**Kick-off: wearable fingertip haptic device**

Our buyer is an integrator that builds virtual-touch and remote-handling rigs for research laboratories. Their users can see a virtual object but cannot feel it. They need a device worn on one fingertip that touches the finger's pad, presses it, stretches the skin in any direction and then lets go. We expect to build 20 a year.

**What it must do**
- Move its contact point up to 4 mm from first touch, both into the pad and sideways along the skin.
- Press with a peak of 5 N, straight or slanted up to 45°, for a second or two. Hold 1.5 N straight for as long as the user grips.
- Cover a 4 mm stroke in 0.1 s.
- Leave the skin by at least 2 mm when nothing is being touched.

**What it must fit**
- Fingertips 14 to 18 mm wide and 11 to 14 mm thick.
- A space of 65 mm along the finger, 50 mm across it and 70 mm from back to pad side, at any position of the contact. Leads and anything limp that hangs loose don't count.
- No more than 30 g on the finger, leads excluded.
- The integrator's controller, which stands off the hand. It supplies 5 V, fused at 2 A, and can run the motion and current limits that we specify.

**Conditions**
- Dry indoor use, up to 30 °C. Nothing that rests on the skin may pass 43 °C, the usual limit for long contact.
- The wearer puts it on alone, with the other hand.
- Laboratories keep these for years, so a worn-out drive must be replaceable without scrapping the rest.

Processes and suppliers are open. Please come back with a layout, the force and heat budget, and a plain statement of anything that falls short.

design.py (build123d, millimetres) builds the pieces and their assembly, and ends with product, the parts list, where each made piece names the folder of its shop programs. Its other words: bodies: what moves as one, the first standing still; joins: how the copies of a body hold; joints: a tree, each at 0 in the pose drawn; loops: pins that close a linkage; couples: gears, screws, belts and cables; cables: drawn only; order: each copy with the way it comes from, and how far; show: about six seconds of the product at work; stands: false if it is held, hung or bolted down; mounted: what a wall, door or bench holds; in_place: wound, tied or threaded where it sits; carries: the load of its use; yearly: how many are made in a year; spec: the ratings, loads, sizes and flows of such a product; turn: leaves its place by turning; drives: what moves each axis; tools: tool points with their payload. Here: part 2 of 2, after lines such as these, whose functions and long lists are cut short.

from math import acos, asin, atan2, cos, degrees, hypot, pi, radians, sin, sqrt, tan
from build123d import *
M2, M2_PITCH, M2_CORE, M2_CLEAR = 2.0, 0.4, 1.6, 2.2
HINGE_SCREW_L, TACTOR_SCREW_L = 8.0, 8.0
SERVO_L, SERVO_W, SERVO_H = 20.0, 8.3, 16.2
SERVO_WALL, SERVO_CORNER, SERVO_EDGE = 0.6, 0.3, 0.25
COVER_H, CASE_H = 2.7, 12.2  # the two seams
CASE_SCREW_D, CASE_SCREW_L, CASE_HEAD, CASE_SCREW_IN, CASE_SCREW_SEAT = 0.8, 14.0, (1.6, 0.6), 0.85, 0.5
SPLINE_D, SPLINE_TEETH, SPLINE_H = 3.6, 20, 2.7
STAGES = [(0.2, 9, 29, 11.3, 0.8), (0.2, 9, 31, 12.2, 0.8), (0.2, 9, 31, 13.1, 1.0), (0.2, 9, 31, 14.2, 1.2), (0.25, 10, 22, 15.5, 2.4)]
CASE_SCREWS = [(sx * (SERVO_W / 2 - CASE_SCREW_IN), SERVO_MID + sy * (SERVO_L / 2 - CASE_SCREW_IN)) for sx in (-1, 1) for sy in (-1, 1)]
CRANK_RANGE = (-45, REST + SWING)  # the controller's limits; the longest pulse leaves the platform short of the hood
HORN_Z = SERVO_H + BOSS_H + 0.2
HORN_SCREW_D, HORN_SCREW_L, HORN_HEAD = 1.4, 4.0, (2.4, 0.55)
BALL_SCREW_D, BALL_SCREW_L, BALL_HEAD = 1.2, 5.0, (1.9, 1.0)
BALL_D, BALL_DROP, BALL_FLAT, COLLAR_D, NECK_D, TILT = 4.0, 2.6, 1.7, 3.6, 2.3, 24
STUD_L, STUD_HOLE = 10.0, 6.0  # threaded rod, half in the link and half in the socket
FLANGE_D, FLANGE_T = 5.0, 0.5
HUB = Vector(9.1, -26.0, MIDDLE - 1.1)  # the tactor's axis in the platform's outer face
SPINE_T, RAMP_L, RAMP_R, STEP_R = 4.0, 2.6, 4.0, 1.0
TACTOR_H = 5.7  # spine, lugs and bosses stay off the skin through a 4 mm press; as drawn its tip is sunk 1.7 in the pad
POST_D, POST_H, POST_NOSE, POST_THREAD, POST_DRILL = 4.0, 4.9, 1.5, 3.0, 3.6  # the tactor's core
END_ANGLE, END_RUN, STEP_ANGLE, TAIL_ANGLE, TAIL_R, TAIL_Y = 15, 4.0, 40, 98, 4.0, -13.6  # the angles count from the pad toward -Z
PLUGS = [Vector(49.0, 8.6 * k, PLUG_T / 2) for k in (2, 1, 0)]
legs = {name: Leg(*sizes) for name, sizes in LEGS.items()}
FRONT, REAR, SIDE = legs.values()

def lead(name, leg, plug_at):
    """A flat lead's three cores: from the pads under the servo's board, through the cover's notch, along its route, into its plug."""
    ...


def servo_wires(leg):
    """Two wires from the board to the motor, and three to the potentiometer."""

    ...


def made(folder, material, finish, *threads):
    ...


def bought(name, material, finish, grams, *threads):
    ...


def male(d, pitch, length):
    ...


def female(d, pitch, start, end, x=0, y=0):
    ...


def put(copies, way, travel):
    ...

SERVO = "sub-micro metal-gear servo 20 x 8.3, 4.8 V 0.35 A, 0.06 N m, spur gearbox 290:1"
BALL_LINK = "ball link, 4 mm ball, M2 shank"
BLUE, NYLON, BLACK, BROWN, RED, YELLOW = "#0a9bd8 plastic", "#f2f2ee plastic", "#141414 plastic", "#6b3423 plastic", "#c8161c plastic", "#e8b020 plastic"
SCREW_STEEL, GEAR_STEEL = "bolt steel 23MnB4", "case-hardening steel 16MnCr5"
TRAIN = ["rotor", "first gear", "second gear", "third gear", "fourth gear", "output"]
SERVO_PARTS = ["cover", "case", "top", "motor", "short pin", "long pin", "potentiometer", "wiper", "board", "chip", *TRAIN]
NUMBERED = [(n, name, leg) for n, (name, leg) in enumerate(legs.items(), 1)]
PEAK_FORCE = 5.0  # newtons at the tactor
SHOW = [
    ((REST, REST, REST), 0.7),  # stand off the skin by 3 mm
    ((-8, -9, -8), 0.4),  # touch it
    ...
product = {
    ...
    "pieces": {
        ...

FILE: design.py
        "Tip pad": made("tip_pad", "foam", "black foam"),
        "Saddle lining": made("saddle_lining", "foam", "black foam"),
        "Strap": made("strap", "fabric", "black fabric"),
        "Hook tab": made("hook_tab", "fabric", "black fabric"),
        "Pull loop": made("pull_loop", "fabric", "black fabric"),
        "Link": made("link", "PLA", BLUE),
        "Platform": made("platform", "PLA", BLUE),
        "Hinge post": made("hinge_post", "stainless steel 303", "steel"),
        "Tactor core": made("tactor_core", "stainless steel 303", "steel", female(M2, M2_PITCH, 0, POST_THREAD)),
        "Tactor cap": bought("textured rubber dome cap 5.6 x 5.6", "rubber", RED, 0.1),
        "Buckle": bought("clear strap ring for 10 mm tape", "PC", "clear", 0.09),
        "Servo cover": bought(SERVO, "ABS", BLACK, 0.18),
        "Servo case": bought(SERVO, "ABS", BLACK, 0.5),
        "Servo top": bought(SERVO, "ABS", BLACK, 0.32, *(female(CASE_SCREW_D, 0.2, CASE_H, SERVO_H - SERVO_WALL, x, y) for x, y in CASE_SCREWS)),
        "Servo motor": bought(SERVO, "steel DC01", "steel", 0.95),
        "Servo rotor": bought(SERVO, "brass C360", "copper", 0.2),
        "Servo first gear": bought(SERVO, "acetal (POM)", NYLON, 0.03),
        "Servo second gear": bought(SERVO, "brass C360", "brass", 0.2),
        "Servo third gear": bought(SERVO, GEAR_STEEL, "steel", 0.23),
        "Servo fourth gear": bought(SERVO, GEAR_STEEL, "steel", 0.33),
        "Servo output": bought(SERVO, "aluminium 7075-T6", "aluminium", 0.29, female(HORN_SCREW_D, 0.3, HORN_Z + SPLINE_H, HORN_Z + SPLINE_H - HORN_SCREW_L)),
        "Servo short pin": bought(SERVO, "bearing steel 100Cr6", "steel", 0.02),
        "Servo long pin": bought(SERVO, "bearing steel 100Cr6", "steel", 0.03),
        "Servo potentiometer": bought(SERVO, "PA6", "#3c9a5f plastic", 0.09),
        "Servo wiper": bought(SERVO, "brass C360", "brass", 0.07),
        "Servo board": bought(SERVO, "FR4", "#14643c plastic", 0.09),
        "Servo chip": bought(SERVO, "bakelite", BLACK, 0.02),
        "Case screw": bought("cross-recess pan head screw M0.8 x 14", SCREW_STEEL, "steel", 0.05, male(CASE_SCREW_D, 0.2, CASE_SCREW_L)),
        "Horn": bought("single-arm horn, 20-tooth spline", "PA6", NYLON, 0.08),
        "Horn screw": bought("cross-recess pan head screw M1.4 x 4", SCREW_STEEL, "steel", 0.05, male(HORN_SCREW_D, 0.3, HORN_SCREW_L)),
        "Ball": bought(BALL_LINK, "brass C360", "chrome", 0.28, female(BALL_SCREW_D, 0.25, BALL_DROP, -BALL_FLAT)),
        "Socket": bought(BALL_LINK, "PA6", BLACK, 0.11),
        "Ball screw": bought("cross-recess pan head screw M1.2 x 5", SCREW_STEEL, "steel", 0.05, male(BALL_SCREW_D, 0.25, BALL_SCREW_L)),
        "Stud": bought("threaded link rod M2 x 10", SCREW_STEEL, "steel", 0.19, male(M2, -M2_PITCH, STUD_L)),
        "Hinge screw": bought("DIN 85 slotted pan head screw M2 x 8", SCREW_STEEL, "steel", 0.25, male(M2, -M2_PITCH, HINGE_SCREW_L)),
        "Tactor screw": bought("DIN 84 slotted cheese head screw M2 x 8", SCREW_STEEL, "steel", 0.25, male(M2, M2_PITCH, TACTOR_SCREW_L)),
        "Tactor nut": {"bought": "ISO4032 M2", "finish": "steel"},
        "Plug": bought("JR plug, 3 ways at 2.54, keyed, 3 A", "PA6", BLACK, 0.3),
        "Lead tie": bought("coated wire tie 0.6", "PVC", BLACK, 0.02),
        "Short lead tie": bought("coated wire tie 0.6, short", "PVC", BLACK, 0.01),
    },
    "bodies": {
        "frame": ["Body-1"],
        **{f"{name} crank": [f"{piece}-{n}" for piece in ("Servo output", "Servo wiper", "Horn", "Horn screw", "Ball", "Ball screw")] for n, name, _ in NUMBERED},
        **{f"{name} link": [f"Link-{n}", f"Socket-{n}", f"Stud-{n}"] for n, name, _ in NUMBERED},
        "platform": ["Platform-1", "Tactor core-1", "Tactor cap-1", "Tactor nut-1", "Tactor screw-1",
                     *(f"{piece}-{n}" for n, _, _ in NUMBERED for piece in ("Hinge post", "Hinge screw"))],
        **{f"{name} {gear}": [f"Servo {gear}-{n}"] for n, name, _ in NUMBERED for gear in TRAIN[:-1]},
    },
    "joins": [
        *([soft, "Body-1", "glue"] for soft in ("Hood lining-1", "Tip pad-1", "Saddle lining-1", "Strap-1")),
        # the buckle is sewn into the strap's eye; the tab's hooks close the strap
        *([sewn, "Strap-1", "sew"] for sewn in ("Buckle-1", "Hook tab-1", "Pull loop-1")),
        ["Lead tie-1", "Body-1", "tie"], ["Short lead tie-1", "Body-1", "tie"], ["Tactor cap-1", "Tactor core-1", "glue"],
        # the window takes each servo's torque and the keyway's floor sets its depth; a bead of silicone, which is cut to change the servo, keeps it from sliding back out
        *([f"Servo case-{n}", "Body-1", "glue"] for n, _, _ in NUMBERED),
        # adhesive in both of the stud's threads keeps the leg's length and the eye's angle
        *([f"Stud-{n}", f"{piece}-{n}", "glue"] for n, _, _ in NUMBERED for piece in ("Link", "Socket")),
        # Horn, ball and tactor screws take low-strength threadlocker, and the hinge posts a film of silicone grease.
        # The hinge screws go in dry, to 0.04 N m over their forming torque: that clamps each post with about 80 N, and the formed thread keeps them from turning.
    ],
    # Besides each crank, the controller limits the tactor's place to 4 mm from the wearer's first contact, which takes -30 to +20 degrees.
    # No crank, alone or with the other two in step, reaches the cradle; the front one, run far back alone, lays the rear link against the strap's cloth,
    # so the controller lets it pass -30 degrees only when the other two have reached -30 as well
    "joints": [
        *({"name": f"{name} crank", "type": "hinge", "on": "frame", "moves": f"{name} crank", "at": leg.horn.position, "axis": leg.press, "range": CRANK_RANGE}
          for _, name, leg in NUMBERED),
        # A socket turns freely about its ball's screw; the range is only what crank and link ask of it
        {"name": "side ball", "type": "ball", "on": "side crank", "moves": "side link", "at": SIDE.ball.position, "axis": [0, 0, 1],
         "range": {"tilt": [-TILT, TILT], "lean": [-TILT, TILT], "turn": [-60, 60]}},
        # The links' hinges turn 5 degrees in use, and about 100 each way when unhooked; they are given no range
        {"name": "side hinge", "type": "hinge", "on": "side link", "moves": "platform", "at": SIDE.hinge, "axis": SIDE.across},
        *({"name": f"{name} hinge", "type": "hinge", "on": "platform", "moves": f"{name} link", "at": leg.hinge, "axis": leg.across} for _, name, leg in NUMBERED[:2]),
        *({"name": f"{name} {gear}", "type": "hinge", "on": "frame", "moves": f"{name} {gear}", "at": (leg.shaft(k) * Pos(0, 0, STAGES[k][3])).position, "axis": leg.press}
          for _, name, leg in NUMBERED for k, gear in enumerate(TRAIN[:-1])),
    ],
    "loops": [{"type": "ball", "between": [f"{name} link", f"{name} crank"], "at": leg.ball.position, "axis": [0, 0, 1]} for _, name, leg in NUMBERED[:2]],
    "couples": [{"follows": f"{name} {TRAIN[k]}", "drive": f"{name} {[*TRAIN[1:-1], 'crank'][k]}", "ratio": -STAGES[k][2] / STAGES[k][1],
                 "between": [f"Servo {TRAIN[k]}-{n}", f"Servo {TRAIN[k + 1]}-{n}"]} for n, name, _ in NUMBERED for k in reversed(range(len(STAGES)))],
    # The motor gives 0.5 mN m at stall and 29,000 rpm unloaded, through 290:1 at 84% a stage.
    # A straight press of 5 N asks 0.027 N m of the side crank. 5 N with shear asks up to 0.05, which the controller allows for 2 s.
    # The rating is a short-time one, as hobby servos' are: the running means below limit what is held.
    "drives": [{"joint": f"{name} crank", "by": [f"Servo case-{n}", f"Servo output-{n}"], "rated": 0.03, "peak": 0.06, "speed": 600, "brake": False} for n, name, _ in NUMBERED],
    "tools": [{"on": "Tactor cap-1", "at": HUB + Vector(0, SPINE_T + TACTOR_H, 0), "payload_kg": PEAK_FORCE / 10}],
    # Electrics. The controller stands off the hand and is left out; the leads end in the plugs that go into it.
    # One rail: 5 V, 2 A, fused, from the controller through its stop switch, which so cuts all three drives.
    # Each servo's feed has its own current-sensing switch there. From the three currents and the pose the controller works out the tactor's force, and holds it to PEAK_FORCE.
    # A held force is all heat, so it also keeps two running means, and eases the press so that neither is passed:
    #   each servo 0.06 A over 20 s (0.3 W), which keeps its motor within 27 K of its case;
    #   all three together 0.12 A over 60 s (0.6 W), which keeps the block on the finger within 12 K of the room, under 43 C at 30 C.
    # From cold a straight 5 N so lasts 10 s and then sinks to 1.8 N, which may last for ever.
    # At over 0.18 A (the rated torque) for 2 s, over 0.32 A (a stall) for 0.2 s, a mean that stays over its limit, or when the host falls silent,
    # the controller draws the tactor back to PARK; if the current stays, the switch opens. At power-up it sends all three cranks to -30 degrees first, then to PARK.
    # Each servo: brown ground, red 5 V (0.35 A stalled, on 0.08 mm2 cores and a 3 A plug), yellow pulse of 1 to 2 ms every 20 ms.
    # Each motor: two wires from the H-bridge on its servo's board. Each 5 k potentiometer: three wires to that board's decoder.
    # There is no brake, fan, battery or force sensor.
    "cables": [*(core for n, name, leg in NUMBERED for core in lead(name, leg, PLUGS[n - 1])), *(wire for _, _, leg in NUMBERED for wire in servo_wires(leg))],
    # The servos come assembled, with their leads and plugs on, and the ball links with their balls in
    "order": [
        {"put": ["Body-1"]},
        *(step for n, name, leg in NUMBERED for step in (
            {"group": f"{name} servo", "steps": [
                {"put": [f"Servo {part}-{n}" for part in SERVO_PARTS]},
                put([f"Case screw-{4 * n - k}" for k in range(4)], -leg.servo.z_axis.direction, 16)]},
            put(f"@{name} servo", -leg.servo.z_axis.direction, 25))),
        *(put(f"{piece}-{n}", leg.servo.z_axis.direction, 8) for n, _, leg in NUMBERED for piece in ("Horn", "Horn screw")),
        put("Tip pad-1", [0.6, -1, 0], 15),
        put("Hood lining-1", [0, -1, 0], 15),
        put("Saddle lining-1", [0, -1, 0], 15),
        {"put": ["Strap-1"], "in_place": "threaded"},
        {"put": ["Buckle-1"], "in_place": "threaded"},  # the ring is closed: it is the strap that is threaded through it
        {"put": ["Hook tab-1"], "in_place": "threaded"},  # sewn on flat beforehand, it comes through slot and buckle with the strap
        put("Pull loop-1", Vector(0, -1, 0).rotate(Axis.X, END_ANGLE), 10),
        *({"group": f"{name} leg", "steps": [
            {"put": [f"Link-{n}"]},
            put(f"Hinge post-{n}", leg.across, 5),
            put(f"Stud-{n}", leg.link.y_axis.direction, 8),
            put(f"Socket-{n}, Ball-{n}", leg.link.y_axis.direction, 8)]} for n, name, leg in NUMBERED),
        {"group": "linkage", "steps": [
            {"put": ["Platform-1"]},
            *(step for n, name, leg in NUMBERED for step in (
                {"put": [f"@{name} leg"], "path": [-leg.across * FLANGE_T, Vector(0, 12, 0)]},
                put(f"Hinge screw-{n}", -leg.across, 10))),
            put("Tactor core-1", [0, 1, 0], 8),
            put("Tactor nut-1", [0, -1, 0], 5),
            put("Tactor screw-1", [0, -1, 0], 10),
            put("Tactor cap-1", [0, 1, 0], 10)]},
        put("@linkage", [0, -1, 0], 45),
        *(put(f"Ball screw-{n}", leg.servo.z_axis.direction, 8) for n, _, leg in NUMBERED),
        *(put(f"Plug-{n}", [1, 0, 0], 20) for n, _, _ in NUMBERED),
        *({"put": [tie], "in_place": "tied"} for tie in ("Lead tie-1", "Short lead tie-1")),
    ],
    "show": [{"move": {f"{name} crank": angle for name, angle in zip(legs, pose)}, "seconds": seconds} for pose, seconds in SHOW],
    "stands": False,
    "mounted": ["Body-1"],  # nothing bolts it down: it is strapped to a finger
    "carries": [{"on": ["Tactor cap-1"], "newtons": PEAK_FORCE, "way": [0, -1, 0]}],
    "spec": {
        "grams": 22,
        "volts": 5,
        "loads": [{"on": "Tactor cap-1", "newtons": PEAK_FORCE, "way": way} for way in ([1, -1, 0], [-1, -1, 0], [0, -1, 1], [0, -1, -1])],
    },
}
